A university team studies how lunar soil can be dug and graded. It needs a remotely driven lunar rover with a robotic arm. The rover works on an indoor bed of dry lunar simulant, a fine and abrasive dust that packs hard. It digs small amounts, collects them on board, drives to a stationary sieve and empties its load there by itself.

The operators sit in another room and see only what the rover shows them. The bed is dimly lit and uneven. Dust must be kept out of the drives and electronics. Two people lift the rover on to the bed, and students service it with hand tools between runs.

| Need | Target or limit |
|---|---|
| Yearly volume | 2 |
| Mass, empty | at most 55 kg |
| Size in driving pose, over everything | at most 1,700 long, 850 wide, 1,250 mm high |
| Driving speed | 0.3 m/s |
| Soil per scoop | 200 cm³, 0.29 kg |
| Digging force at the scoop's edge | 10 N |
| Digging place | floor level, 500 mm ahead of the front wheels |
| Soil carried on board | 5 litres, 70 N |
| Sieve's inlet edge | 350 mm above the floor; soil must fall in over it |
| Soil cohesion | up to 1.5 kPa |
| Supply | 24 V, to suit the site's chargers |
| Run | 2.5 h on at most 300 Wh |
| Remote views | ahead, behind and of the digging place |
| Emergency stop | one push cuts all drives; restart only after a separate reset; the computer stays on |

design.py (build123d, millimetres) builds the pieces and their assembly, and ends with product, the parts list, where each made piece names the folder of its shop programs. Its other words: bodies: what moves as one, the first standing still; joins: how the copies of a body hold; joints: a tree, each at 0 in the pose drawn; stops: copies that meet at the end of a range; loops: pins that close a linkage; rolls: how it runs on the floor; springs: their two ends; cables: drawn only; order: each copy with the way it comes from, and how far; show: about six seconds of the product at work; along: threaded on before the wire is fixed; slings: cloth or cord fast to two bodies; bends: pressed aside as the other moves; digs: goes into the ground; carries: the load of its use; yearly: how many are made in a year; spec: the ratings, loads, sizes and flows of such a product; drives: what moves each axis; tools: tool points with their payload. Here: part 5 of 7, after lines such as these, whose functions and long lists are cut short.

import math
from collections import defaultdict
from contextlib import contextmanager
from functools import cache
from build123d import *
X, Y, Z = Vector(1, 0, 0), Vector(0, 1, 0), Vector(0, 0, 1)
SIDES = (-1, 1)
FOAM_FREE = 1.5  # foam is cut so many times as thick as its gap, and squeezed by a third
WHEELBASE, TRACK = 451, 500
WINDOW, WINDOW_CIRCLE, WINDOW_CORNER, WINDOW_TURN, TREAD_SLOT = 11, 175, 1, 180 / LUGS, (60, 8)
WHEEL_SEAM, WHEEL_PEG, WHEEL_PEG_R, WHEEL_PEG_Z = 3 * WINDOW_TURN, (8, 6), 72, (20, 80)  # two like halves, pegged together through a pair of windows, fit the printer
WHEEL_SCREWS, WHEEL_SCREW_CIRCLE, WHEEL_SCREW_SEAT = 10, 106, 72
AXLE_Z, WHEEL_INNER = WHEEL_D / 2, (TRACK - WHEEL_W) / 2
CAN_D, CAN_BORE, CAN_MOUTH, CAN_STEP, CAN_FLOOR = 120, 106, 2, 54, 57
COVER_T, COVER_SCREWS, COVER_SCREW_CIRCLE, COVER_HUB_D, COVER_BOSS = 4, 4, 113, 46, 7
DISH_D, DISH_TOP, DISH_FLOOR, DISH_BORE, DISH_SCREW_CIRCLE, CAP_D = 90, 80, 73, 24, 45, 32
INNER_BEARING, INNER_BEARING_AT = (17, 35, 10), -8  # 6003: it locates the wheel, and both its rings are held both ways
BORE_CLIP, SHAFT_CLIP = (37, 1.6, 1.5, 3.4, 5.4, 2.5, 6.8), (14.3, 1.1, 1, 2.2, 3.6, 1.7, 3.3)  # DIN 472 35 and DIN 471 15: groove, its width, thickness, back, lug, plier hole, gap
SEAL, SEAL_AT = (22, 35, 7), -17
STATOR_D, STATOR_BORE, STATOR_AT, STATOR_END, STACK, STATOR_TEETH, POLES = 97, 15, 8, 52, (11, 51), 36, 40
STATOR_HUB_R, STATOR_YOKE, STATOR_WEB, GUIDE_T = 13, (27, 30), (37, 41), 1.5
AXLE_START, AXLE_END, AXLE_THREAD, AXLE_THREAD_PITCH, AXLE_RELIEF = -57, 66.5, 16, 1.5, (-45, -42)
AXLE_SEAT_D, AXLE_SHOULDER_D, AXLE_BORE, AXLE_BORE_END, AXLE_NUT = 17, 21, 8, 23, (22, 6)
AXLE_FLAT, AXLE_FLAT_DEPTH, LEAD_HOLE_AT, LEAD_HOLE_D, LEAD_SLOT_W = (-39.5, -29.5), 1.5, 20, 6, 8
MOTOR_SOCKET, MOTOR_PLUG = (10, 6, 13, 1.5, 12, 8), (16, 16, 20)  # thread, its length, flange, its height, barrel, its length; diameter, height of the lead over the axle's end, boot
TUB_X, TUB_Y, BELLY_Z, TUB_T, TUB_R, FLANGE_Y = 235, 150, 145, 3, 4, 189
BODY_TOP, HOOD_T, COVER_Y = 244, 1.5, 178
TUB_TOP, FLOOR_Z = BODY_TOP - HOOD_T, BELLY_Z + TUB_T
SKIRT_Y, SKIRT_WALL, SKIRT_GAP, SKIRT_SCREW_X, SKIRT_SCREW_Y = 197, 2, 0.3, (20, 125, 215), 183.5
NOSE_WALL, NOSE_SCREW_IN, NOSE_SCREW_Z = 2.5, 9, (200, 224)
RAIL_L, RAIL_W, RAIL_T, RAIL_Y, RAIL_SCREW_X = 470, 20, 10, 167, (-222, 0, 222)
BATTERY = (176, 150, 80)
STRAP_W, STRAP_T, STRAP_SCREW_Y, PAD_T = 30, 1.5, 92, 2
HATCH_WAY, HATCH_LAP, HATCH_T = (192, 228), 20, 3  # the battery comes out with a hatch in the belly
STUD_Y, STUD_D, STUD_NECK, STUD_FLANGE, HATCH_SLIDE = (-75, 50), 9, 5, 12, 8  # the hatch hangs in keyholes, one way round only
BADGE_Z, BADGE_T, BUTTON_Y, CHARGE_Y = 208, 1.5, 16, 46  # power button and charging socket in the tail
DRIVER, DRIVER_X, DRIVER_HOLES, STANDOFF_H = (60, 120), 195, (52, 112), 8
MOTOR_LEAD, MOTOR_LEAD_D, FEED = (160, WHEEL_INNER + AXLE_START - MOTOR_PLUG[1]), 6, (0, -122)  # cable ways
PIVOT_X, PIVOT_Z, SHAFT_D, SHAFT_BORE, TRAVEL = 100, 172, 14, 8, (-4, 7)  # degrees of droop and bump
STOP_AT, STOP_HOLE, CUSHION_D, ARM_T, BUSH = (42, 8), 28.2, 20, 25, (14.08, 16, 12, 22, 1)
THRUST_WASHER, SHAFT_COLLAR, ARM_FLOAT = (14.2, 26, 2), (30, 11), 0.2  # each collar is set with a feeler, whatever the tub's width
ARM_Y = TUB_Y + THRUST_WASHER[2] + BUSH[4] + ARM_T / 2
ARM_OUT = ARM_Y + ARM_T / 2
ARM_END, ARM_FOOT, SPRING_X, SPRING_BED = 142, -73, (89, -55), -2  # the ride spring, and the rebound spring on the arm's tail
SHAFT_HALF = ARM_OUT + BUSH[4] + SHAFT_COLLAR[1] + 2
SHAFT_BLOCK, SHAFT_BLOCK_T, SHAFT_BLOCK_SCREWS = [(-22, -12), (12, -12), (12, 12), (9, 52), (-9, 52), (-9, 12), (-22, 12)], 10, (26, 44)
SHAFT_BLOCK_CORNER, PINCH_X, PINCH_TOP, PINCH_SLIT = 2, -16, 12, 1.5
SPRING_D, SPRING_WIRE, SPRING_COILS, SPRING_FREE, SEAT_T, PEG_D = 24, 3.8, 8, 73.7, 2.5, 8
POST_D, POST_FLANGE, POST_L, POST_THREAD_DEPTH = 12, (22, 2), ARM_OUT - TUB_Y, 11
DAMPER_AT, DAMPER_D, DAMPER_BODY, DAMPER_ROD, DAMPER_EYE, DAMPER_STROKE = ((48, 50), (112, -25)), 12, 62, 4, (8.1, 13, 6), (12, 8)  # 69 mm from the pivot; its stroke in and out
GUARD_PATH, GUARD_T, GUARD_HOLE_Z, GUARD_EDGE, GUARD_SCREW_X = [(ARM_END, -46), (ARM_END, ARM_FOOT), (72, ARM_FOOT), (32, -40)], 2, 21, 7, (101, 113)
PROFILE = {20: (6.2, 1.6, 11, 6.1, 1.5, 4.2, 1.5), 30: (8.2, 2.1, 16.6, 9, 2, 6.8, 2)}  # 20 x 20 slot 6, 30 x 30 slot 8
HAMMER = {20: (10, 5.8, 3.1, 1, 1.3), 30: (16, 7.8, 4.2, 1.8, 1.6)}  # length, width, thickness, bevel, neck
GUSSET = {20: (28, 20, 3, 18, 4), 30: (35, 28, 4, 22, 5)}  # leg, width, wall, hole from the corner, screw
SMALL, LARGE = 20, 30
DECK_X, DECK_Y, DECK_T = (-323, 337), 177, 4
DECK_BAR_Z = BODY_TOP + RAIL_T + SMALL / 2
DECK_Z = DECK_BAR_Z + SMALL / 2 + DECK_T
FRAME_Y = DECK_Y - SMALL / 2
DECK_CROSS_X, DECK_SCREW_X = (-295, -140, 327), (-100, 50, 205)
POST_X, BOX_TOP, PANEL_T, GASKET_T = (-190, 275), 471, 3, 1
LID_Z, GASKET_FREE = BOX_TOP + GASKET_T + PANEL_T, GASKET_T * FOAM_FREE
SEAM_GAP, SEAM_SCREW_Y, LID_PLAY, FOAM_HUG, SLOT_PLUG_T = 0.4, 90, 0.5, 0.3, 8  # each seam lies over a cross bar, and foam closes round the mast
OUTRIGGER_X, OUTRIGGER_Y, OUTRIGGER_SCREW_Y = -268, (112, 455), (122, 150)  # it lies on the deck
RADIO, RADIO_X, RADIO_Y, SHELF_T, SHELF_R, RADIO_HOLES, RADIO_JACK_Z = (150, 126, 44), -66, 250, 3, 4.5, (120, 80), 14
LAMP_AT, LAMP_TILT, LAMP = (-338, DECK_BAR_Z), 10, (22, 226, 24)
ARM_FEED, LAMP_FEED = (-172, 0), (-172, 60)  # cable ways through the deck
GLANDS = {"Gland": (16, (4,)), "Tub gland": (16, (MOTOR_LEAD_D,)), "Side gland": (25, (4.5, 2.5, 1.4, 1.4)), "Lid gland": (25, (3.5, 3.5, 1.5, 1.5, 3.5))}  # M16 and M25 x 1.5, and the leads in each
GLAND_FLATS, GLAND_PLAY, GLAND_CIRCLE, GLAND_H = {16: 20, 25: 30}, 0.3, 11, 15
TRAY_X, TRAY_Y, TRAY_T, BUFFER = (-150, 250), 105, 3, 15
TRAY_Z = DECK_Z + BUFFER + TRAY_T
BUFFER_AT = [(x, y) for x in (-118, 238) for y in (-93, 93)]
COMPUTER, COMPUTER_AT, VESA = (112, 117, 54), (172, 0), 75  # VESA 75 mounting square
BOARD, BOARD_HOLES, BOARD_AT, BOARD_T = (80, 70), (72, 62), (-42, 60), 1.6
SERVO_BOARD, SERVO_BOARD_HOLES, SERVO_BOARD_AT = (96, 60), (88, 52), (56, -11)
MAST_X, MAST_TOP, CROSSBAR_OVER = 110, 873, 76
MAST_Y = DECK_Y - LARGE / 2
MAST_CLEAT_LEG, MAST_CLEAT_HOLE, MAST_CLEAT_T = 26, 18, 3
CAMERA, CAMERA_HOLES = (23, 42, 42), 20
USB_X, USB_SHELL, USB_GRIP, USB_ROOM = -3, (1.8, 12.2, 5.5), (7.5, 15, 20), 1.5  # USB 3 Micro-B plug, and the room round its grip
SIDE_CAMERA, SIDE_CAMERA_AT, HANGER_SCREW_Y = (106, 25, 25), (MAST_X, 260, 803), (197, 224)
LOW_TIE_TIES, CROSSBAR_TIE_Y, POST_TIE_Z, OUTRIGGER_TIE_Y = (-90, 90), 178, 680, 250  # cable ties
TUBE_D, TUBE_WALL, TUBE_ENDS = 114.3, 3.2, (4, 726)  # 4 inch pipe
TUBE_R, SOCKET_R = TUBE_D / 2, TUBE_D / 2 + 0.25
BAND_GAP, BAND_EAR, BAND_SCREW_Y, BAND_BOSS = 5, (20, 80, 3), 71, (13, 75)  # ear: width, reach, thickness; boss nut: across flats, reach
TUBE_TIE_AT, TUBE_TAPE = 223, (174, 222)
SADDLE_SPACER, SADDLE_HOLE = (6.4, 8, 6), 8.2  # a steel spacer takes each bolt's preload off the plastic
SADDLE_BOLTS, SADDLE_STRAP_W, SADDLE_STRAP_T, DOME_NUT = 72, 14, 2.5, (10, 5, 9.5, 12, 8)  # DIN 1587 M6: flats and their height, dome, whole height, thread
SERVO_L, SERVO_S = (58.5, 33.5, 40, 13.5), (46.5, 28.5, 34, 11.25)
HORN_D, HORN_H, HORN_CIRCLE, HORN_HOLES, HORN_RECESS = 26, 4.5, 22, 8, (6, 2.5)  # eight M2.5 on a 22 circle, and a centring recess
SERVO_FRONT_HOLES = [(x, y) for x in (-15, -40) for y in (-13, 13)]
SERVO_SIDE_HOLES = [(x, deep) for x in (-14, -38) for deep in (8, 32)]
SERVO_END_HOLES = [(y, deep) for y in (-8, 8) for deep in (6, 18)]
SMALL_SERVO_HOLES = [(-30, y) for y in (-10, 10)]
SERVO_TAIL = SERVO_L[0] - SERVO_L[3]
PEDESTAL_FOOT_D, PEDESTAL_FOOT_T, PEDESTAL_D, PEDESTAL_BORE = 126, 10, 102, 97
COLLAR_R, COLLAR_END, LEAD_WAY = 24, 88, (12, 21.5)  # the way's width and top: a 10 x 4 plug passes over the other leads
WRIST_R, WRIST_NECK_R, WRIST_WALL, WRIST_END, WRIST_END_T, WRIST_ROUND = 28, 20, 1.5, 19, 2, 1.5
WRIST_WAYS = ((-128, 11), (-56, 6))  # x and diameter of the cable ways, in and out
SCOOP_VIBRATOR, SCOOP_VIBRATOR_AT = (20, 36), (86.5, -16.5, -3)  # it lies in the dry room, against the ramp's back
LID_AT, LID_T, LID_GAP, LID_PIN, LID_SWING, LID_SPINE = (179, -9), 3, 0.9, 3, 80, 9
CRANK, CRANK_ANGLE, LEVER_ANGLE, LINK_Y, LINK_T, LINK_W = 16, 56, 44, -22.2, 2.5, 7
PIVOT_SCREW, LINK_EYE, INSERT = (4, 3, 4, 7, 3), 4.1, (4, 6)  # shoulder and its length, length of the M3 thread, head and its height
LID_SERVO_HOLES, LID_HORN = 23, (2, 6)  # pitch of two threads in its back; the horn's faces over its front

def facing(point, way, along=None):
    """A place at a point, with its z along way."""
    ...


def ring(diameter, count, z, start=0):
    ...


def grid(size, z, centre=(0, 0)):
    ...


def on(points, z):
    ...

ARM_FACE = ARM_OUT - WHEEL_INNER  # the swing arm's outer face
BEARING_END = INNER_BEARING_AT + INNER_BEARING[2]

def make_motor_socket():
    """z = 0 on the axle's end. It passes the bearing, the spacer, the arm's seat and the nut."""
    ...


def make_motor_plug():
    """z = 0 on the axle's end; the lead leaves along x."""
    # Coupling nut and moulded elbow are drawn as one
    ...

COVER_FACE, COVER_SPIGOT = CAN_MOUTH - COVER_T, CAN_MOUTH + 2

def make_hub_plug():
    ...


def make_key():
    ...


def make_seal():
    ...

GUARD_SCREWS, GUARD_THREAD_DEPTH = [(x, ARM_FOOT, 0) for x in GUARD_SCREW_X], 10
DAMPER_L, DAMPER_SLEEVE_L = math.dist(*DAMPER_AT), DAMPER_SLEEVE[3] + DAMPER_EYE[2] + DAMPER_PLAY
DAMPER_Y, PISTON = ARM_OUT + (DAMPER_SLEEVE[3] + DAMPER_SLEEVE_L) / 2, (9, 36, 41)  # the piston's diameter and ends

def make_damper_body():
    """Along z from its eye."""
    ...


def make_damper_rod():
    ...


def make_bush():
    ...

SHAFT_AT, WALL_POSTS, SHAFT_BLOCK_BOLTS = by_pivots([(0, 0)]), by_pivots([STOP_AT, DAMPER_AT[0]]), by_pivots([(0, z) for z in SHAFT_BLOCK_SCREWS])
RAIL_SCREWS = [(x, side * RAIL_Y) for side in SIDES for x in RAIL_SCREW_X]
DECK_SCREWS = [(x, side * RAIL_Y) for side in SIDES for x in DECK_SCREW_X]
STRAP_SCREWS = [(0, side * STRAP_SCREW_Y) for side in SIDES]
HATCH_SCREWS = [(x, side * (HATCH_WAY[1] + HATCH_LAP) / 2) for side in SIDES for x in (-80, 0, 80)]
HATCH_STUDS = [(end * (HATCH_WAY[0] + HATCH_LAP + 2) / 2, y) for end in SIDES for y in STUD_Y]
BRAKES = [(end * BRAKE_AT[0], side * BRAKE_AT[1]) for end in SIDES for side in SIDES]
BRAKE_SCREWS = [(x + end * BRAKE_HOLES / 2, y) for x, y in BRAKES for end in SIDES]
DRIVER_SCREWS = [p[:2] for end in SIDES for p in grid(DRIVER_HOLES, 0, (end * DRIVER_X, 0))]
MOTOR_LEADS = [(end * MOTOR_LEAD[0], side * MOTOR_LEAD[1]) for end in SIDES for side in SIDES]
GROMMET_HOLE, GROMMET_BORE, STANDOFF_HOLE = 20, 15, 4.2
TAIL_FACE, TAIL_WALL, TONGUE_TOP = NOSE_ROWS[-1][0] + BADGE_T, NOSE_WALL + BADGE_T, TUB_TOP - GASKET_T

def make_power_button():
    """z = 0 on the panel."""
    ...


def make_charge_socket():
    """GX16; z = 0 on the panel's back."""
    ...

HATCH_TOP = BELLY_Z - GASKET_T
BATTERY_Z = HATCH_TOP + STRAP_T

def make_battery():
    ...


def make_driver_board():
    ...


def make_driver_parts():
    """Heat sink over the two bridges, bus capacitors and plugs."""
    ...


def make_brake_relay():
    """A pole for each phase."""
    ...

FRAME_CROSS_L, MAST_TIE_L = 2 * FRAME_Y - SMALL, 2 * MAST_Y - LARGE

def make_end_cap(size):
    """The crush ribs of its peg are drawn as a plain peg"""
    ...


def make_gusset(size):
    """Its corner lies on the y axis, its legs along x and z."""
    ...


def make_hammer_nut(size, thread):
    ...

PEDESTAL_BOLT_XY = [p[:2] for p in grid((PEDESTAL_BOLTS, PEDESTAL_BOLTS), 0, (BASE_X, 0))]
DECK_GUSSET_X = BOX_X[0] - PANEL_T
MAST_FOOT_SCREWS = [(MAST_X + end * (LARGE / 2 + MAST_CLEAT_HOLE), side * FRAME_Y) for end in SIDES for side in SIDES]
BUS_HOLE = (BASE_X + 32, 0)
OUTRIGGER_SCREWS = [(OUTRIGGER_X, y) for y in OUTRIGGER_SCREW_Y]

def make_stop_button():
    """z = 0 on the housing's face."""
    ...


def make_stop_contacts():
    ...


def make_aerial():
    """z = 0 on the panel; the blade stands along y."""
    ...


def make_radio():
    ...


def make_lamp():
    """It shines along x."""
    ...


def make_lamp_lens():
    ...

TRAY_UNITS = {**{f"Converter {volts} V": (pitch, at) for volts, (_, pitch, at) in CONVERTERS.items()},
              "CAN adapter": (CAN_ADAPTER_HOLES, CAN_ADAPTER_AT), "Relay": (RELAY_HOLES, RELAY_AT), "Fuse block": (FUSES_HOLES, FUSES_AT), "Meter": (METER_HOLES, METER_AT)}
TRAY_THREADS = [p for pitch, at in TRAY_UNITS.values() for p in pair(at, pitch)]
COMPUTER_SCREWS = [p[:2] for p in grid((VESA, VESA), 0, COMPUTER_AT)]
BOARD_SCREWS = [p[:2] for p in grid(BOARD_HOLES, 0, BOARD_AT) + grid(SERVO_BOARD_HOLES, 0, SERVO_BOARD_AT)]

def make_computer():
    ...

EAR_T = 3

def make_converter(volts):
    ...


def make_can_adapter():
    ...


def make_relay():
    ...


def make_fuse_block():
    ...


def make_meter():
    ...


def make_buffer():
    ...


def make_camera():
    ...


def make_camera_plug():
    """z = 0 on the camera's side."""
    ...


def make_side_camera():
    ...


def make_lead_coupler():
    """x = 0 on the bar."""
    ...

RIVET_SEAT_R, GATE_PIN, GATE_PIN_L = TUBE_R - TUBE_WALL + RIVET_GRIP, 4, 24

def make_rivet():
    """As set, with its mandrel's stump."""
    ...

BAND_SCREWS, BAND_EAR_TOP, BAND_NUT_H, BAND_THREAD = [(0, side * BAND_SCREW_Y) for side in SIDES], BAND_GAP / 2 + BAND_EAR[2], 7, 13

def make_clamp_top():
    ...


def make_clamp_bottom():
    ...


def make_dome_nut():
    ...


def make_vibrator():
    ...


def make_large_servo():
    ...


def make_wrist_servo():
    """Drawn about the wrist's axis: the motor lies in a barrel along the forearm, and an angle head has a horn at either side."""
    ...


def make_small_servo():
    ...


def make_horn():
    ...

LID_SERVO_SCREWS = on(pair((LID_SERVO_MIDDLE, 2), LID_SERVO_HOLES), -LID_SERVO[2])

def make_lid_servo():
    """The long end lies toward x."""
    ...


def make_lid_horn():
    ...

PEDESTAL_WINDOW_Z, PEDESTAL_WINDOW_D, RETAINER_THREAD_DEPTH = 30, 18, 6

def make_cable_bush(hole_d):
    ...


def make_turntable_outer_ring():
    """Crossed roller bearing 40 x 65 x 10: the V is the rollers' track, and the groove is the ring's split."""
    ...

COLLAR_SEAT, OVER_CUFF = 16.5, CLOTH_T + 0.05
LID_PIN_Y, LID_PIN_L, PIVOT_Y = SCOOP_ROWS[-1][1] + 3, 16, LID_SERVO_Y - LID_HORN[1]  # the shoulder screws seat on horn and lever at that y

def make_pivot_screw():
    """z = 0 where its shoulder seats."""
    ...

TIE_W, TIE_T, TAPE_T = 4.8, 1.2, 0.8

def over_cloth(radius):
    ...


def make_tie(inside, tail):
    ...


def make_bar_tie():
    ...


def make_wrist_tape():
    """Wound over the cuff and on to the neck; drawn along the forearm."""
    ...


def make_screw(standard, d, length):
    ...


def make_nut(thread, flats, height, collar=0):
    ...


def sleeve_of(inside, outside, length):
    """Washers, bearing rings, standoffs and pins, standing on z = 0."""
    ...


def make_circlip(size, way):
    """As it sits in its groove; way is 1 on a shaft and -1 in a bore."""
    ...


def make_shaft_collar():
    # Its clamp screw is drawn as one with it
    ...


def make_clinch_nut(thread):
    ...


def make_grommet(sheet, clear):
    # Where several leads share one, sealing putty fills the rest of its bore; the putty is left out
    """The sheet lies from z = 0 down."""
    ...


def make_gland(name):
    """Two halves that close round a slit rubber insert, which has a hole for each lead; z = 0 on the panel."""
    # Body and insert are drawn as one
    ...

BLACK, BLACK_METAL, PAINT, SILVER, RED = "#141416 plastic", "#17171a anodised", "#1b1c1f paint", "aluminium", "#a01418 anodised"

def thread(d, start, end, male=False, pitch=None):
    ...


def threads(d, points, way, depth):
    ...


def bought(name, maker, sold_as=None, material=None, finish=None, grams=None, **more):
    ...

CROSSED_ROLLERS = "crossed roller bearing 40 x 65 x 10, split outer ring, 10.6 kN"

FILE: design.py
bought("Turntable bearing outer ring", make_turntable_outer_ring, CROSSED_ROLLERS, "bearing steel", "ground steel", 92.7)
bought("Shaft seal", make_seal, "rotary shaft seal 22 x 35 x 7, type A, nbr", "rubber", "black rubber", 9)
bought("Key", make_key, "parallel key 5 x 5 x 16, DIN 6885 A", "steel C45", "steel", 3)
bought("Hub plug", make_hub_plug, "domed snap-in plug for a 24 mm hole, nylon", "pa6", BLACK, 4)
bought("Axle nut", lambda: make_nut(AXLE_THREAD, *AXLE_NUT), "thin nut DIN 80705 M16 x 1.5, 22 across flats, steel", "mild steel", "zinc steel", 11,
       threads=[thread(AXLE_THREAD, (0, 0, 0), (0, 0, AXLE_NUT[1]), pitch=AXLE_THREAD_PITCH)])
bought("Bush", make_bush, "flanged plain bush 14 x 16 x 12, flange 22, plastic", "filled pa6 with solid lubricant", "dark grey plastic", 1.1)
bought("Bore circlip", lambda: make_circlip(BORE_CLIP, -1), "bore circlip DIN 472 35 x 1.5, groove 37 x 1.6", "spring steel", "blackened steel", 3.3)
bought("Shaft circlip", lambda: make_circlip(SHAFT_CLIP, 1), "shaft circlip DIN 471 15 x 1, groove 14.3 x 1.1", "spring steel", "blackened steel", 0.7)
MOTOR_COUPLING = [MOTOR_SOCKET[4], (0, 0, MOTOR_SOCKET[3]), (0, 0, MOTOR_SOCKET[3] + MOTOR_SOCKET[5])]
bought("Motor socket", make_motor_socket, "hybrid motor socket M12, keyed, 3 poles 12 A and 5 signal, IP67, M10 x 1 mount, with flying wires", "brass", "nickel", 9,
       threads=[thread(MOTOR_SOCKET[0], (0, 0, 0), (0, 0, -MOTOR_SOCKET[1]), True), thread(*MOTOR_COUPLING, True)])
bought("Motor plug", make_motor_plug, "hybrid motor plug M12, angled, 3 poles 12 A and 5 signal, IP67, moulded on a 6 mm lead", "tpu and brass", BLACK, 16, threads=[thread(*MOTOR_COUPLING)])
bought("Thrust washer", lambda: sleeve_of(*THRUST_WASHER), "thrust washer 14.2 x 26 x 2, hardened stainless", "stainless steel 420", "stainless steel", 5.8)
bought("Shaft collar", make_shaft_collar, "one-piece clamp collar 14 x 30 x 11, aluminium, with M4 screw", "aluminium", BLACK_METAL, 17)
DAMPER = "oil damper 12 mm, stroke 20, 107 between eyes of 8.1, 800 N s/m both ways, with rod wiper"
bought("Damper body", make_damper_body, DAMPER, "steel", PAINT, 24)
bought("Damper rod", make_damper_rod, DAMPER, "steel", "chrome", 10)
bought("Large washer M4", lambda: sleeve_of(4.3, 12, 1), "large washer ISO 7093 M4, steel", "mild steel", "zinc steel", 0.8)
bought("Large washer M5", lambda: sleeve_of(5.3, 15, 1.2), "large washer ISO 7093 M5, steel", "mild steel", "zinc steel", 1.5)
bought("Stop cushion", lambda: sleeve_of(POST_D, CUSHION_D, POST_L - POST_FLANGE[1]), "buffer sleeve 12 x 20 x 26, rubber, 90 Shore A", "rubber", "black rubber", 6)
bought("Clinch nut M5", lambda: make_clinch_nut(5), "CLINCH M5")
bought("Clinch nut M6", lambda: make_clinch_nut(6), "CLINCH M6")
bought("Standoff", lambda: sleeve_of(3, STANDOFF_HOLE, STANDOFF_H), "STANDOFF M3x8")
bought("Lock nut M4", lambda: make_nut(4, 7, 3.2, 1.8), "ISO10511 M4")
bought("Aerial nut", lambda: make_nut(6, 10, 3.2), "ISO4035 M6")
bought("Dowel 4x14", lambda: sleeve_of(0, 4, 14), "ISO2338 4x14")
bought("Gate pin", lambda: sleeve_of(0, GATE_PIN, GATE_PIN_L), "ISO2338 4x24")
bought("Lid pin", lambda: sleeve_of(0, LID_PIN, LID_PIN_L), "ISO2338 3x16")
for name, sheet, clear in (("Cover grommet", HOOD_T, GROMMET_BORE), ("Deck grommet", DECK_T, GROMMET_BORE)):
    bought(name, lambda t=sheet, d=clear: make_grommet(t, d), f"push-in grommet with tapered lip, {GROMMET_HOLE} mm hole, {clear} mm bore, {sheet} mm sheet", "rubber", "black rubber", 2)
bought("Axle bush", lambda: sleeve_of(4, LEAD_HOLE_D + 0.3, 6), "cable bush for a 6 mm hole, 4 mm bore, 6 long, silicone", "rubber", "black rubber", 0.2)
bought("Neck bush", lambda: make_cable_bush(WRIST_WAYS[0][1]), "push-in cable bush for an 11 mm hole, 8 mm bore", "rubber", "black rubber", 0.4)
bought("Pedestal bush", lambda: make_cable_bush(PEDESTAL_WINDOW_D), "push-in cable bush for an 18 mm hole, 15 mm bore", "rubber", "black rubber", 0.7)
for name, (size, leads) in GLANDS.items():
    insert = f"slit insert for a {leads[0]} mm lead" if len(leads) == 1 else "slit multi-hole insert"
    bought(name, lambda n=name: make_gland(n), f"split cable gland M{size} x 1.5 for leads with plugs, {insert}, nylon, IP65", "pa6", BLACK, size / 2, threads=[thread(size, (0, 0, 0), (0, 0, -9), True, 1.5)])
    bought(f"Gland nut M{size}", lambda d=size: make_nut(d, GLAND_FLATS[d], 5), f"split gland locknut M{size} x 1.5, nylon", "pa6", BLACK, 2, threads=[thread(size, (0, 0, 0), (0, 0, 5), pitch=1.5)])
for profile, size in ((SMALL, 4), (LARGE, 4), (LARGE, 5)):
    bought(f"Hammer nut {profile} M{size}", lambda p=profile, s=size: make_hammer_nut(p, s), f"hammer nut for profile {profile}, slot {PROFILE[profile][0]:.0f}, M{size}, steel", "mild steel", "zinc steel",
           {SMALL: 1.2, LARGE: 3.6}[profile], threads=[thread(size, (0, 0, HAMMER[profile][4]), (0, 0, -HAMMER[profile][2]))])
bought("Gusset 20", lambda: make_gusset(SMALL), "die-cast corner bracket 28 x 28 x 20 for profile 20", "aluminium A380", SILVER, 12)
bought("Gusset 30", lambda: make_gusset(LARGE), "die-cast corner bracket 35 x 35 x 28 for profile 30", "aluminium A380", "#55575a paint", 25)
bought("End cap 20", lambda: make_end_cap(SMALL), "end cap for profile 20 x 20, nylon", "pa6", BLACK, 1)
bought("End cap 30", lambda: make_end_cap(LARGE), "end cap for profile 30 x 30, nylon", "pa6", BLACK, 3)
bought("Battery", make_battery, "lithium-ion battery pack 24 V 15 Ah, 40 A, with protection board, thermistor, fuse, charging port and on-off input", "lithium cells in a case", "#24458c plastic", 2700)
bought("Power button", make_power_button, "latching push button 19 mm, stainless, IP67, 24 V 3 A", "stainless steel 304", "stainless steel", 18, threads=[thread(19, (0, 0, 0), (0, 0, -14), True, 1)])
bought("Reset button", make_power_button, "momentary push button 19 mm, 1 NO, stainless, IP67, 24 V 3 A", "stainless steel 304", "stainless steel", 18, threads=[thread(19, (0, 0, 0), (0, 0, -14), True, 1)])
bought("Charge socket", make_charge_socket, "GX aviation connector, 16 mm panel socket, 2 pins, 125 V, 7 A", "brass", "nickel", 14, threads=[thread(16, (0, 0, 0), (0, 0, 11.5), True, 1)])  # its dust cap is left out
for name, d, flats in (("Button nut", 19, 22), ("Socket nut", 16, 19)):
    bought(name, lambda d=d, flats=flats: make_nut(d, flats, 3), f"panel nut M{d} x 1", "brass", "nickel", 3, threads=[thread(d, (0, 0, 0), (0, 0, 3), pitch=1)])
bought("Blind rivet", make_rivet, "blind rivet 4 x 12, dome, aluminium, grip 6.5 to 8.5", "aluminium", BLACK_METAL, 0.9, set=True)
WHEEL_DRIVER = "dual brushless motor driver 24 V, 2 x 15 A, CAN, Hall inputs"
bought("Wheel driver board", make_driver_board, WHEEL_DRIVER, "FR4", "green plastic", 40)
bought("Wheel driver bridges", make_driver_parts, WHEEL_DRIVER, "aluminium", "#303236 paint", 150)
bought("Brake relay", make_brake_relay, "flanged relay 24 V coil, three changeover contacts 16 A, with suppressor diode", "pa6", BLACK, 80)
bought("Computer", make_computer, "mini computer 19 V 40 W, six USB 3 sockets and Ethernet, VESA 75", "aluminium", "#4a4c50 paint", 620, threads=threads(4, grid((VESA, VESA), 0), -Z, 8))
for volts, amps, grams in ((19, 5, 240), (12, 5, 55)):
    bought(f"Converter {volts} V", lambda v=volts: make_converter(v), f"potted DC-DC converter 24 V to {volts} V, {amps} A, current-limited", "aluminium", SILVER, grams)
bought("CAN adapter", make_can_adapter, "USB to CAN adapter, isolated, 1 Mbit/s, with terminator, 5 V 0.5 W", "abs", "#303236 plastic", 35)
bought("Relay", make_relay, "contactor 24 V coil, 80 A, makes 600 A, with one NO and one NC mirror contact and suppressor diode", "pa6", BLACK, 140)
bought("Fuse block", make_fuse_block, "eight-way blade fuse block 32 V with two feeds and negative bar, 30 A a way, 100 A a feed", "pa6", "#b02a20 plastic", 160)
bought("Meter", make_meter, "battery isolator with energy meter 24 V 50 A", "abs", "#2a4f9a plastic", 120)
bought("Buffer", make_buffer, "rubber buffer mount 15 x 15 M4, two tapped holes", "rubber", "black rubber", 7, threads=threads(4, [(0, 0, BUFFER)], Z, 6) + threads(4, [(0, 0, 0)], -Z, 6))
bought("Radio", make_radio, "wireless router 9 to 30 V 8 W, two aerial ports", "aluminium", BLACK_METAL, 480, threads=threads(4, grid(RADIO_HOLES, 0), -Z, 8))
bought("Aerial", make_aerial, "dual-band paddle aerial with bulkhead stud", "abs", BLACK, 22, threads=[thread(6, (0, 0, 0), (0, 0, -9), True)])
STOP_BUTTON = "emergency stop button 22 mm, 56 mm head, twist release, 2 NC"
bought("Stop button", make_stop_button, STOP_BUTTON, "pa6", "#d8281c plastic", 45, threads=[thread(22, (0, 0, 0), (0, 0, -12), True, 1.5)])
bought("Stop contacts", make_stop_contacts, "contact block 2 NC with fixing ring, for a 22 mm emergency stop button", "pa6", "#d8b020 plastic", 40, threads=[thread(22, (0, 0, -3), (0, 0, -12), pitch=1.5)])
LIGHT_BAR = "LED light bar 12 V 18 W, 226 long, IP67"
bought("Lamp", make_lamp, LIGHT_BAR, "aluminium", BLACK_METAL, 260, threads=[t for side in SIDES for t in threads(5, [(0, side * LAMP[1] / 2, 0)], Y * side, 10)])
bought("Lamp lens", make_lamp_lens, LIGHT_BAR, "pc", "#f6e7b8 plastic", 15)
bought("Depth camera", make_camera, "colour and depth camera 42 x 42 x 23, view 87 x 58 degrees, USB 3, 5 V 2 W", "aluminium", "#3c3e42 paint", 60, threads=threads(3, [(-CAMERA[0] / 2, side * CAMERA_HOLES / 2, 0) for side in SIDES], -X, 7))
bought("Camera plug", make_camera_plug, "USB 3 plug, Micro-B, moulded on its lead", "pvc", BLACK, 4)
bought("Side camera", make_side_camera, "colour and depth camera 106 x 25 x 25, USB 3, 5 V 3 W", "aluminium", "#55575a paint", 75, threads=[thread(6.35, (0, 0, SIDE_CAMERA[2] / 2), (0, 0, SIDE_CAMERA[2] / 2 - 8), pitch=1.27)])
bought("Lead coupler", make_lead_coupler, "USB 3 in-line coupler, on an adhesive pad", "abs", BLACK, 12)
bought("Tripod screw", lambda: make_screw("ISO7380", 6.35, 9.5), "button head screw 1/4-20 x 3/8", "steel", "zinc steel", 4, threads=[thread(6.35, (0, 0, 0), (0, 0, -9.5), True, 1.27)])
PIPE_CLAMP = "two-screw pipe clamp 110 to 116, ribbed, rubber-lined, zinc steel"
bought("Clamp top", make_clamp_top, PIPE_CLAMP + ", upper half", "mild steel", "#77787a paint", 65)
bought("Clamp bottom", make_clamp_bottom, PIPE_CLAMP + ", lower half with M8 boss", "mild steel", "#77787a paint", 80,
       threads=threads(6, on(BAND_SCREWS, -BAND_GAP / 2), Z, BAND_NUT_H) + threads(8, [(0, 0, -BAND_BOSS[1])], -Z, BAND_THREAD))
bought("Washer M8", lambda: sleeve_of(8.4, 16, 1.6), "ISO7089 M8")
bought("Saddle bolt", lambda: make_screw("ISO7380", 6, 12), "ISO7380 M6x12")
bought("Saddle spacer", lambda: sleeve_of(*SADDLE_SPACER), "spacer sleeve for M6, 6.4 x 8 x 6, steel", "mild steel", "zinc steel", 0.9)
bought("Dome nut", make_dome_nut, "domed cap nut DIN 1587 M6, steel", "mild steel", "blackened steel", 4.7, threads=threads(6, [(0, 0, 0)], -Z, DOME_NUT[4]))
bought("Vibrator", make_vibrator, "eccentric vibration motor in a flanged case, 12 V 4 W", "abs", BLACK, 70)
LARGE_SERVO_THREADS = (threads(2.5, on(SERVO_FRONT_HOLES, 0), Z, 5.5) + threads(2.5, [(-SERVO_TAIL, y, -deep) for y, deep in SERVO_END_HOLES], -X, 5)
                       + [t for side in SIDES for t in threads(2.5, [(x, side * SERVO_L[1] / 2, -deep) for x, deep in SERVO_SIDE_HOLES], Y * side, 5)])
SMALL_SERVO_THREADS = threads(2.5, on(SMALL_SERVO_HOLES, 0), Z, 5) + threads(2.5, on(SMALL_SERVO_HOLES, -SERVO_S[2]), -Z, 5)
JOINT_SERVO = "bus servo 24 V, steel gears 350:1, 3.9 N m continuous, 13 N m and 2.2 A at stall, 12-bit absolute encoder"
for name, maker, tapped_holes, grams, sold_as in (
        ("Base servo", make_large_servo, LARGE_SERVO_THREADS, 155, "bus servo 24 V, steel gears 270:1, 3.2 N m continuous, 10.6 N m and 2.2 A at stall, 12-bit absolute encoder"),
        ("Joint servo", make_large_servo, LARGE_SERVO_THREADS, 155, JOINT_SERVO),
        ("Small servo", make_small_servo, SMALL_SERVO_THREADS, 80, "bus servo 24 V, steel gears 270:1, 1.5 N m continuous, 5 N m and 1.25 A at stall, 12-bit absolute encoder")):
    bought(name, maker, sold_as, "aluminium", "#222326 paint", grams, threads=tapped_holes)
    bought(f"{name} horn", make_horn, sold_as, "aluminium", SILVER, 8, threads=threads(2.5, ring(HORN_CIRCLE, HORN_HOLES, HORN_H), Z, HORN_H - 0.3))
ANGLE_SERVO = "right-angle bus servo 24 V, 30 mm motor, steel gears 350:1, output at both sides, 3.9 N m continuous, 13 N m and 2.2 A at stall, 12-bit absolute encoder, IP65"
bought("Wrist servo", make_wrist_servo, ANGLE_SERVO, "aluminium", "#222326 paint", 190)
bought("Wrist servo horn", make_horn, ANGLE_SERVO, "aluminium", SILVER, 8, threads=threads(2.5, ring(HORN_CIRCLE, HORN_HOLES, HORN_H), Z, HORN_H - 0.3))
# Soil clears the spout's 40 x 34 bore by its own weight up to 0.14 kPa of cohesion. The vibrator shakes the full scoop, 0.6 kg, at 10 g, which clears it up to 1.5 kPa.
bought("Scoop vibrator", lambda: sleeve_of(0, *SCOOP_VIBRATOR), "encapsulated eccentric vibration motor 20 x 36, 12 V 4 W, 60 N at 200 Hz", "steel", "nickel", 35)
# Shearing a full scoop's soil asks 0.41 N m of the lid for each kPa: 0.6 N m in packed regolith of 1.5 kPa.
MINI_SERVO = "brushless mini servo 12 V, 35.5 x 15 x 29, steel gears, 0.7 N m continuous, 2.1 N m and 2 A at stall, with a 16 mm aluminium arm"
bought("Lid servo", make_lid_servo, MINI_SERVO, "aluminium", BLACK_METAL, 45, threads=threads(2.5, LID_SERVO_SCREWS, -Z, 5))
bought("Lid servo horn", make_lid_horn, MINI_SERVO, "aluminium", SILVER, 2, threads=threads(3, [(CRANK, 0, LID_HORN[1])], Z, LID_HORN[1] - LID_HORN[0]))
bought("Pivot screw", make_pivot_screw, "shoulder screw 4 x 3, M3 x 4, hardened stainless", "stainless steel 420", "stainless steel", 1.3, threads=[thread(3, (0, 0, 0), (0, 0, -PIVOT_SCREW[2]), True)])
bought("Insert", lambda: sleeve_of(3, INSERT[0], -INSERT[1]), "INSERT M3x6")
for name, inside, length, tail in (("Foot tie", over_cloth(PEDESTAL_FOOT_D / 2), 450, 0), ("Collar tie", over_cloth(COLLAR_R), 200, 0), ("Arm tie", over_cloth(COLLAR_R + OVER_CUFF), 200, 0),
                                   ("Wrist tie", over_cloth(WRIST_NECK_R) + TAPE_T, 200, 10), ("Tube tie", TUBE_R, 450, 38)):
    bought(name, lambda r=inside, t=tail: make_tie(r, t), f"cable tie 4.8 x {length}, nylon, 220 N", "pa6", BLACK, 2, flexible=True)
bought("Bar tie", make_bar_tie, "cable tie 4.8 x 200, nylon, 220 N", "pa6", BLACK, 1, flexible=True)
bought("Tube tape", lambda: sleeve_of(TUBE_D, TUBE_D + TAPE_T, TUBE_TAPE[1] - TUBE_TAPE[0]), "self-adhesive tape 50 wide, wound on", "pvc", BLACK, 9, flexible=True)
bought("Wrist tape", make_wrist_tape, "self-adhesive sealing tape 19 wide, wound on", "pvc", "#8a7a4a plastic", 2, flexible=True)

# ---------------------------------------------------------------- assembly, in its order
# Screws and nuts in metal are set with medium threadlocker, save lock nuts and those that touch acrylic.
places, bodies, joins, order = defaultdict(list), defaultdict(list, chassis=[]), [], []
benches = [order]
HERE = Location()


def turn_of(frame, vector):
    return (frame * Pos(Vector(vector))).position - frame.position


def copy_of(piece, place, body):
    places[piece].append(place)
    name = f"{piece}-{len(places[piece])}"
    bodies[body].append(name)
    return name

def put(piece, spots, way, frame=HERE, body="chassis", travel=60, join=None, **how):
    """Copies of a piece at spots of a frame, which come from way; join is (copy, kind)."""
    names = [copy_of(piece, frame * spot, body) for spot in (spots if isinstance(spots, list) else [spots])]
    benches[-1].append({"put": names, **(how if "in_place" in how or "path" in how else {"from": list(turn_of(frame, way)), "travel": travel, **how})})
    if join:
        joins.extend([name, *join] for name in names)
    return names if isinstance(spots, list) else names[0]


def put_unit(parts, way, frame=HERE, travel=60):
    """The parts (piece, spot, body) of one bought unit."""
    names = [copy_of(piece, frame * spot, body) for piece, spot, body in parts]
    benches[-1].append({"put": names, "from": list(turn_of(frame, way)), "travel": travel})
    return names


@contextmanager
def group(name, way, frame=HERE, travel=100, **how):
    """What is built aside first, and then brought from way, or as how says."""
    benches.append([])
    yield
    steps = benches.pop()
    benches[-1] += [{"group": name, "steps": steps}, {"put": ["@" + name], **(how or {"from": list(turn_of(frame, way)), "travel": travel})}]


def screws(sold_as, points, way, frame=HERE, body="chassis", reach=4):
    standard, size = sold_as.split()
    d, length = (float(v) for v in size.lstrip("M").split("x"))
    name = {"ISO4762": "Cap screw", "ISO7380": "Button screw", "ISO10642": "Countersunk screw", "ISO4026": "Set screw", "TAPPING": "Tapping screw"}[standard] + " " + size
    bought(name, lambda: make_screw(standard, d, length), sold_as)
    return put(name, [facing(p, way) for p in points], way, frame, body, length + reach)


def slot_nuts(profile, size, points, way, along, frame=HERE):
    """Hammer nuts, dropped into the slot at points of a bar's face and turned a quarter."""
    for p in points:
        spot = facing(Vector(p) - way * PROFILE[profile][1], way, along)
        put(f"Hammer nut {profile} M{size}", spot, way, frame, travel=12, turn={"at": list((frame * spot).position), "axis": list(turn_of(frame, way)), "angle": 90})


def gusset(size, corner, first, second, profiles=None, through=(0, 0), nuts=True):
    """A corner bracket whose legs run along first and second; through: what lies between each leg and its bar."""
    leg, _, wall, hole, screw = GUSSET[size]
    legs = [(Vector(corner) + a * hole, b, a) for a, b in ((first, second), (second, first))]
    for (point, way, along), profile, gap in zip(legs, profiles or (size, size), through):
        if nuts:
            slot_nuts(profile, screw, [point - way * gap], way, along)
    put(f"Gusset {size}", facing(corner, second, first), first + second, travel=20)
    for (point, way, _), gap in zip(legs, through):
        screws(f"ISO7380 M{screw}x{2 * screw + 2 * bool(gap)}", [point + way * wall], way, reach=leg)


def gland(name, point, way):
    put(name, facing(point, way), way, travel=20)
    put(f"Gland nut M{GLANDS[name][0]}", facing(Vector(point) - way * PANEL_T, -way), -way, travel=10)


def grommets(piece, points):
    put(piece, [Pos(p) for p in points], Z, travel=12)


CORNERS = {f"{'front' if end < 0 else 'rear'} {'left' if side < 0 else 'right'}": (end, side) for end in SIDES for side in SIDES}
joints, stops, springs, loops, drives, tyres = [], [], [], [], [], []


def hinge(name, parent, child, at, axis, span=None, **more):
    joints.append({"name": name, "type": "hinge", "on": parent, "moves": child, "at": list(at), "axis": list(axis), **({"range": list(span)} if span else {}), **more})


def drive(joint, by, rated, peak, speed):
    drives.append({"joint": joint, "by": list(by), "rated": rated, "peak": peak, "speed": speed, "brake": False})


def hub_frame(end, side):
    return facing((end * WHEELBASE / 2, side * WHEEL_INNER, AXLE_Z), Y * side, X * end)


def build_hub(corner, arm):
    """A hub motor. It is wired and proved while the stator stands open, and comes off the rover by its guard, plug, set screw and nut."""
    (end, side), wheel = CORNERS[corner], corner + " wheel"
    frame, axle_end = hub_frame(end, side), facing((0, 0, AXLE_START), -Z, -X)
    with group(corner + " hub motor", Z, frame, 55):
        axle = put("Axle", HERE, Z, frame, arm)
        put("Motor socket", axle_end, -Z, frame, arm, 15)
        put("Axle bush", facing((AXLE_BORE / 2 - 0.8, 0, LEAD_HOLE_AT), X), X, frame, arm, 12, (axle, "press"))
        put("Key", HERE, X, frame, arm, 10)
        stator, _ = put_unit([("Stator", HERE, arm), ("Winding", HERE, arm)], Z, frame, 65)
        put("Shaft circlip", Pos(0, 0, STATOR_END), Z, frame, arm, 20, (axle, "snap"))
        put("Wire guide", Pos(0, 0, STACK[0] - GUIDE_T), -Z, frame, arm, 85, (stator, "glue"))
        with group(corner + " hub cover", -Z, frame, 80):
            cover = put("Hub cover", HERE, Z, frame, wheel)
            put("Shaft seal", Pos(0, 0, SEAL_AT), -Z, frame, wheel, 15, (cover, "press"))
            inner, outer = put_unit([("Inner hub bearing inner ring", Pos(0, 0, INNER_BEARING_AT), arm), ("Inner hub bearing outer ring", Pos(0, 0, INNER_BEARING_AT), wheel)], Z, frame, 20)
            joins.extend([[inner, axle, "press"], [outer, cover, "press"]])
            put("Bore circlip", Pos(0, 0, BEARING_END), Z, frame, wheel, 10, (cover, "snap"))
        put("Axle spacer", HERE, -Z, frame, arm, 65)
        with group(corner + " rotor", Z, frame, 70):
            can = put("Hub can", HERE, Z, frame, wheel)
            magnets = put("Magnet ring", HERE, -Z, frame, wheel, 45, (can, "glue"))
            dish = put("Hub dish", HERE, Z, frame, wheel, 20)
            screws("ISO7380 M4x16", ring(DISH_SCREW_CIRCLE, 3, DISH_FLOOR, 90), Z, frame, wheel)
            _, outer = put_unit([("Outer hub bearing inner ring", Pos(0, 0, CAN_FLOOR), arm), ("Outer hub bearing outer ring", Pos(0, 0, CAN_FLOOR), wheel)], -Z, frame, 55)
            joins.append([outer, can, "press"])
        screws("ISO4762 M3x10", ring(COVER_SCREW_CIRCLE, COVER_SCREWS, COVER_FACE, 45), -Z, frame, wheel)
        put("Hub plug", Pos(0, 0, DISH_FLOOR), Z, frame, wheel, 15, (dish, "snap"))
    put("Axle nut", facing((0, 0, ARM_FACE - ARM_T), -Z), -Z, frame, arm, 25)
    screws("ISO4026 M6x8", [(AXLE_SEAT_D / 2 - AXLE_FLAT_DEPTH + 8, 0, ARM_FACE - ARM_T / 2)], X, frame, arm)
    put("Motor plug", axle_end, -Z, frame, arm, 12)
    put("Lead guard", Pos(0, 0, end * side * GUARD_HOLE_Z), X - Y, arm_frame(end, side), arm, 40)
    screws("ISO7380 M4x10", [Vector(p) - Y * GUARD_T for p in GUARD_SCREWS], -Y, arm_frame(end, side), arm)
    hinge(wheel, arm, wheel, frame.position, -Y)
    drive(wheel, (stator, magnets), 10, 16, 150)  # degrees a second: 25 rpm


def arm_frame(end, side):
    return facing((end * PIVOT_X, side * ARM_Y, PIVOT_Z), Y * -end, X * end)


def washer_screws(length, points, way, body="chassis"):
    put("Large washer M5", [facing(p, way) for p in points], way, body=body, travel=10)
    screws(f"ISO7380 M5x{length}", [Vector(p) + way * 1.2 for p in points], way, body=body)


def build_damper(corner):
    (end, side), arm, body, rod = CORNERS[corner], corner + " arm", corner + " damper", corner + " damper rod"
    top, foot = (Vector(end * (PIVOT_X + x), side * DAMPER_Y, PIVOT_Z + z) for x, z in DAMPER_AT)
    way, spot = Y * side, facing(top, foot - top)
    for eye, carrier in ((top, "chassis"), (foot, arm)):
        put("Damper sleeve", facing((eye.X, side * ARM_OUT, eye.Z), way), way, body=carrier, travel=15)
    put_unit([("Damper body", spot, body), ("Damper rod", spot, rod)], way, travel=15)
    for eye, carrier in ((top, "chassis"), (foot, arm)):
        washer_screws(20, [(eye.X, side * (ARM_OUT + DAMPER_SLEEVE_L), eye.Z)], way, carrier)
    hinge(body, "chassis", body, top, Y)
    joints.append({"name": rod, "type": "slide", "on": body, "moves": rod, "at": list(foot), "axis": list((foot - top).normalized())})
    loops.append({"between": [rod, arm], "at": list(foot), "axis": list(Y)})


def build_suspension():
    """A cramp holds each arm up against its two springs while the cross shaft goes through."""
    arms, blocks = {}, {}
    for corner, (end, side) in CORNERS.items():
        blocks[corner] = put("Shaft block", Pos(0, side * (TUB_Y - TUB_T - SHAFT_BLOCK_T / 2 - ARM_Y), 0) * arm_frame(end, side), Y * -side, travel=15)
    for side in SIDES:
        screws("ISO4762 M6x12", [(x, side * TUB_Y, z) for x, z in SHAFT_BLOCK_BOLTS], Y * side)
    for corner, (end, side) in CORNERS.items():
        body, frame = corner + " arm", arm_frame(end, side)
        beds = [(frame * Pos(x, SPRING_BED)).position for x in SPRING_X]
        for low in beds:
            high = Vector(low.X, low.Y, TUB_TOP - TUB_T)
            put("Spring seat", facing(high, -Z), -Z, travel=15)
            spring = put("Spring", Pos(low + Z * SEAT_T), -Z, travel=20)
            springs.append({"copy": spring, "from": ["chassis", list(high - Z * SEAT_T)], "to": [body, list(low + Z * SEAT_T)]})
        with group(body, -Z, travel=30):
            arms[corner] = put("Swing arm", HERE, Z, frame, body)
            for face in SIDES:
                put("Bush", facing((0, 0, face * ARM_T / 2), Z * face), Z * face, frame, body, 15, (arms[corner], "press"))
            put("Spring seat", [Pos(low) for low in beds], Z, body=body, travel=10)
        put("Thrust washer", facing((end * PIVOT_X, side * TUB_Y, PIVOT_Z), Y * side), -Z, travel=45)
        hinge(body, "chassis", body, frame.position, Y * -end, TRAVEL)  # it droops where the ground falls away
    shafts = dict(zip(SIDES, put("Cross shaft", [facing((x, 0, z), Y) for x, z in SHAFT_AT], Y, travel=2 * SHAFT_HALF + 10)))
    for corner, (end, side) in CORNERS.items():
        screws("ISO4762 M4x20", [(end * (PIVOT_X + PINCH_X), side * (TUB_Y - TUB_T - SHAFT_BLOCK_T / 2), PIVOT_Z + PINCH_TOP)], Z)
        joins.append([blocks[corner], shafts[end], "clamp"])
        put("Shaft collar", facing((end * PIVOT_X, side * (ARM_OUT + BUSH[4] + ARM_FLOAT), PIVOT_Z), Y * side, X * side), Y * side, travel=20, join=(shafts[end], "clamp"))
        stop, _ = posts = [Vector(end * (PIVOT_X + x), side * TUB_Y, PIVOT_Z + z) for x, z in (STOP_AT, DAMPER_AT[0])]
        put("Wall post", [facing(p, Y * side) for p in posts], Y * side, travel=35)
        washer_screws(12, [p - Y * side * TUB_T for p in posts], Y * -side)
        cushion = put("Stop cushion", facing(stop + Y * side * POST_FLANGE[1], Y * side), Y * side, travel=35)
        washer_screws(10, [stop + Y * side * POST_L], Y * side)
        stops.extend({"joint": corner + " arm", "at": at, "between": [arms[corner], cushion]} for at in TRAVEL)
        build_damper(corner)


def end_gaskets(dome, frame):
    """Foam on the rim and tongue of nose or tail."""
    put("End gasket", HERE, -X, frame, travel=25, join=(dome, "glue"))
    put("Cover gasket", HERE, Z, frame, travel=10, join=(dome, "glue"))


def build_chassis():
    tub = put("Tub", HERE, Z)
    put("Clinch nut M5", [facing((x, y, z), -Z) for x, y, z in on(RAIL_SCREWS, TUB_TOP - TUB_T)], -Z, travel=10, join=(tub, "press"))
    put("Clinch nut M5", [Pos(p) for p in on(HATCH_SCREWS, FLOOR_Z)], Z, travel=10, join=(tub, "press"))
    put("Standoff", [Pos(p) for p in on(DRIVER_SCREWS, BELLY_Z)], -Z, travel=12, join=(tub, "press"))
    put("Hatch stud", [Pos(p) for p in on(HATCH_STUDS, FLOOR_Z)], Z, travel=15, join=(tub, "glue"))
    build_suspension()
    for point in on(MOTOR_LEADS, FLOOR_Z):
        gland("Tub gland", point, Z)
    put("Brake relay", [facing(p, Z, X * math.copysign(1, p[0])) for p in on(BRAKES, FLOOR_Z)], Z, travel=100)
    screws("ISO7380 M4x6", on(BRAKE_SCREWS, FLOOR_Z + EAR_T), Z)
    with group("battery", -Z, path=[[0, HATCH_SLIDE, 0], [0, 0, -110]]):
        hatch = put("Hatch", Pos(0, 0, HATCH_TOP - HATCH_T), Z)
        put("Clinch nut M5", [facing(p, -Z) for p in on(STRAP_SCREWS, HATCH_TOP - HATCH_T)], -Z, travel=10, join=(hatch, "press"))
        put("Hatch gasket", Pos(0, 0, HATCH_TOP), Z, travel=10, join=(hatch, "glue"))
        put("Battery tray", Pos(0, 0, HATCH_TOP), Z, travel=20)
        put("Battery", Pos(0, 0, BATTERY_Z), Z, travel=30)
        with group("strap", Z, travel=110):
            strap = put("Battery strap", Pos(0, 0, BATTERY_Z), Z)
            put("Battery pad", Pos(0, 0, BATTERY_Z + BATTERY[2] + PAD_T * (1 - FOAM_FREE)), -Z, travel=90, join=(strap, "glue"))
        screws("ISO7380 M5x8", on(STRAP_SCREWS, BATTERY_Z + STRAP_T), Z)
    screws("ISO7380 M5x10", on(HATCH_SCREWS, HATCH_TOP - HATCH_T), -Z)
    for end in SIDES:
        spot = facing((end * DRIVER_X, 0, BELLY_Z + STANDOFF_H), Z, X * end)
        put_unit([("Wheel driver board", spot, "chassis"), ("Wheel driver bridges", spot, "chassis")], Z, travel=100)
    with group("nose", -X, travel=30):
        spot = facing((-TUB_X, 0, 0), Z, -X)
        end_gaskets(put("Nose", spot, -X), spot)
    with group("tail", X, travel=30):
        end_gaskets(put("Tail", Pos(TUB_X, 0, 0), X), Pos(TUB_X, 0, 0))
        face = Vector(TUB_X + TAIL_FACE, 0, BADGE_Z)
        put("Power button", facing(face - Y * BUTTON_Y, X), X, travel=40)
        put("Button nut", facing(face - Y * BUTTON_Y - X * TAIL_WALL, -X), -X, travel=35)
        put("Charge socket", facing(face - Y * CHARGE_Y - X * TAIL_WALL, X), -X, travel=90)
        put("Socket nut", facing(face - Y * CHARGE_Y - X * BADGE_T, X), X, travel=15)
    screws("ISO7380 M3x6", on(DRIVER_SCREWS, BELLY_Z + STANDOFF_H + BOARD_T), Z)
    for side in SIDES:
        screws("TAPPING 3.5x9.5", [(end * (TUB_X - NOSE_SCREW_IN), side * TUB_Y, z) for end in SIDES for z in NOSE_SCREW_Z], Y * side)
    with group("body cover", Z, travel=90):
        put("Body cover", Pos(0, 0, TUB_TOP), Z)
        grommets("Cover grommet", on([FEED], BODY_TOP))
    put("Rail", [Pos(0, side * RAIL_Y, BODY_TOP) for side in SIDES], Z)
    screws("ISO10642 M5x20", on(RAIL_SCREWS, BODY_TOP + RAIL_T), Z)
    for corner, (end, side) in CORNERS.items():
        put("Skirt " + corner, HERE, Y * side, travel=60)
        screws("ISO7380 M4x6", [(end * x, side * SKIRT_SCREW_Y, TUB_TOP + SKIRT_WALL) for x in SKIRT_SCREW_X], Z)
        build_hub(corner, corner + " arm")
        frame, wheel = hub_frame(*CORNERS[corner]), corner + " wheel"
        with group(wheel, Z, frame, 90):
            tyres.append([wheel, *(put("Wheel", HERE, Y, frame * Rot(0, 0, WHEEL_SEAM + turn), wheel, 15) for turn in (0, 180))])
        screws("ISO4762 M4x12", ring(WHEEL_SCREW_CIRCLE, WHEEL_SCREWS, WHEEL_SCREW_SEAT, WINDOW_TURN), Z, frame, wheel)


def sunk_screws(size, profile, points, way):
    """Cap screws through a bar, into the end of the next one."""
    length = {SMALL: 30 if way == -Z else 25, LARGE: 35}[profile]
    screws(f"ISO4762 M{size}x{length}", [Vector(p) + way * (profile / 2 - PROFILE[profile][3]) for p in points], way)


def end_caps(size, bar, points, way):
    put(f"End cap {size}", [facing(p, way, Z if way != Z else X) for p in points], way, travel=12, join=(bar, "press"))


def bar_ties(bar, points, along, across=X):
    put("Bar tie", [facing(p, along, across) for p in points], Z, join=(bar, "tie"), in_place="tied")


SIDE_NAMES = {-1: "left", 1: "right"}


def build_deck():
    with group("deck", Z, travel=40):
        put("Cross bar", [facing((x, -FRAME_CROSS_L / 2, DECK_BAR_Z), Y) for x in DECK_CROSS_X], Z)
        for side in SIDES:
            bar = put(f"Deck bar {SIDE_NAMES[side]}", facing((DECK_X[0], side * FRAME_Y, DECK_BAR_Z), X, Z), Y * side)
            sunk_screws(5, SMALL, [(x, side * FRAME_Y, DECK_BAR_Z) for x in DECK_CROSS_X], Y * side)
            for x, way in zip(DECK_X, (-X, X)):
                end_caps(SMALL, bar, [(x, side * FRAME_Y, DECK_BAR_Z)], way)
            slot_nuts(SMALL, 4, [(DECK_GUSSET_X - GUSSET[SMALL][3], side * FRAME_Y, DECK_Z - DECK_T)], Z, X)
        slot_nuts(SMALL, 4, on(MAST_FOOT_SCREWS, DECK_Z - DECK_T), Z, X)
        with group("deck plate", Z, travel=30):
            deck = put("Deck", Pos(0, 0, DECK_Z - DECK_T), Z)
            put("Clinch nut M6", [facing(p, -Z) for p in on(PEDESTAL_BOLT_XY, DECK_Z - DECK_T)], -Z, travel=10, join=(deck, "press"))
            put("Clinch nut M5", [facing(p, -Z) for p in on(OUTRIGGER_SCREWS, DECK_Z - DECK_T)], -Z, travel=10, join=(deck, "press"))
            grommets("Deck grommet", on([FEED, ARM_FEED, LAMP_FEED, BUS_HOLE], DECK_Z))
            put("Buffer", [Pos(p) for p in on(BUFFER_AT, DECK_Z)], Z)
            screws("ISO7380 M4x8", on(BUFFER_AT, DECK_Z - DECK_T), -Z)
        put("Box post", [Pos(x, side * FRAME_Y, DECK_Z) for x in POST_X for side in SIDES], Z)
        sunk_screws(5, SMALL, [(x, side * FRAME_Y, DECK_BAR_Z) for x in POST_X for side in SIDES], -Z)
    screws("ISO4762 M5x35", on(DECK_SCREWS, DECK_Z), Z)
    root, tip, tie = ((OUTRIGGER_X, y, DECK_Z + LARGE / 2) for y in (*OUTRIGGER_Y, OUTRIGGER_TIE_Y))
    bar = put("Outrigger", facing(root, Y, Z), Z)
    screws("ISO4762 M5x30", on(OUTRIGGER_SCREWS, DECK_Z + LARGE - PROFILE[LARGE][3]), Z)
    end_caps(LARGE, bar, [tip], Y)
    bar_ties(bar, [tie], Y, -X)  # its head is up, away from the wheel
    for side in SIDES:
        mast_post = put("Mast post", facing((MAST_X, side * MAST_Y, DECK_Z), Z, Y * side), Z)
        put("Slot plug", [facing((MAST_X, side * MAST_Y, LID_Z - SLOT_PLUG_T), Z, way) for way in (X, Y, -X, -Y)], Z, travel=MAST_TOP - BOX_TOP + 10, join=(mast_post, "glue"))
        if side < 0:
            bar_ties(mast_post, [(MAST_X, -MAST_Y, POST_TIE_Z)], Z, -Y)
    for x, y in MAST_FOOT_SCREWS:
        way, post_y = X * math.copysign(1, x - MAST_X), math.copysign(MAST_Y, y)
        corner = Vector(MAST_X, post_y, DECK_Z) + way * LARGE / 2
        slot_nuts(LARGE, 4, [corner + Z * MAST_CLEAT_HOLE], way, Z)
        put("Mast cleat", facing(corner, Z, way), way + Z, travel=40)
        screws("ISO7380 M4x12", [(x, y, DECK_Z + MAST_CLEAT_T)], Z, reach=30)
        screws("ISO7380 M4x8", [corner + Z * MAST_CLEAT_HOLE + way * MAST_CLEAT_T], way, reach=30)


def build_tray():
    with group("tray", Z, travel=620):
        tray = put("Tray", Pos(0, 0, TRAY_Z - TRAY_T), Z)
        put("Standoff", [Pos(p) for p in on(BOARD_SCREWS, TRAY_Z - TRAY_T)], -Z, travel=12, join=(tray, "press"))
        put("Computer", Pos(*COMPUTER_AT, TRAY_Z), Z)
        screws("ISO7380 M4x10", on(COMPUTER_SCREWS, TRAY_Z - TRAY_T), -Z)
        for name, (_, at) in TRAY_UNITS.items():
            put(name, Pos(*at, TRAY_Z), Z)
        screws("ISO7380 M4x8", on(TRAY_THREADS, TRAY_Z + EAR_T), Z)
        for name, at in (("Switch board", BOARD_AT), ("Servo board", SERVO_BOARD_AT)):
            put(name, Pos(*at, TRAY_Z - TRAY_T + STANDOFF_H), Z)
        screws("ISO7380 M3x6", on(BOARD_SCREWS, TRAY_Z - TRAY_T + STANDOFF_H + BOARD_T), Z)
    screws("ISO7380 M4x8", on(BUFFER_AT, TRAY_Z), Z)


def camera_plug(camera, frame):
    put("Camera plug", facing((USB_X, CAMERA[1] / 2, 0), Y), Y, frame, travel=15, join=(camera, "press"))
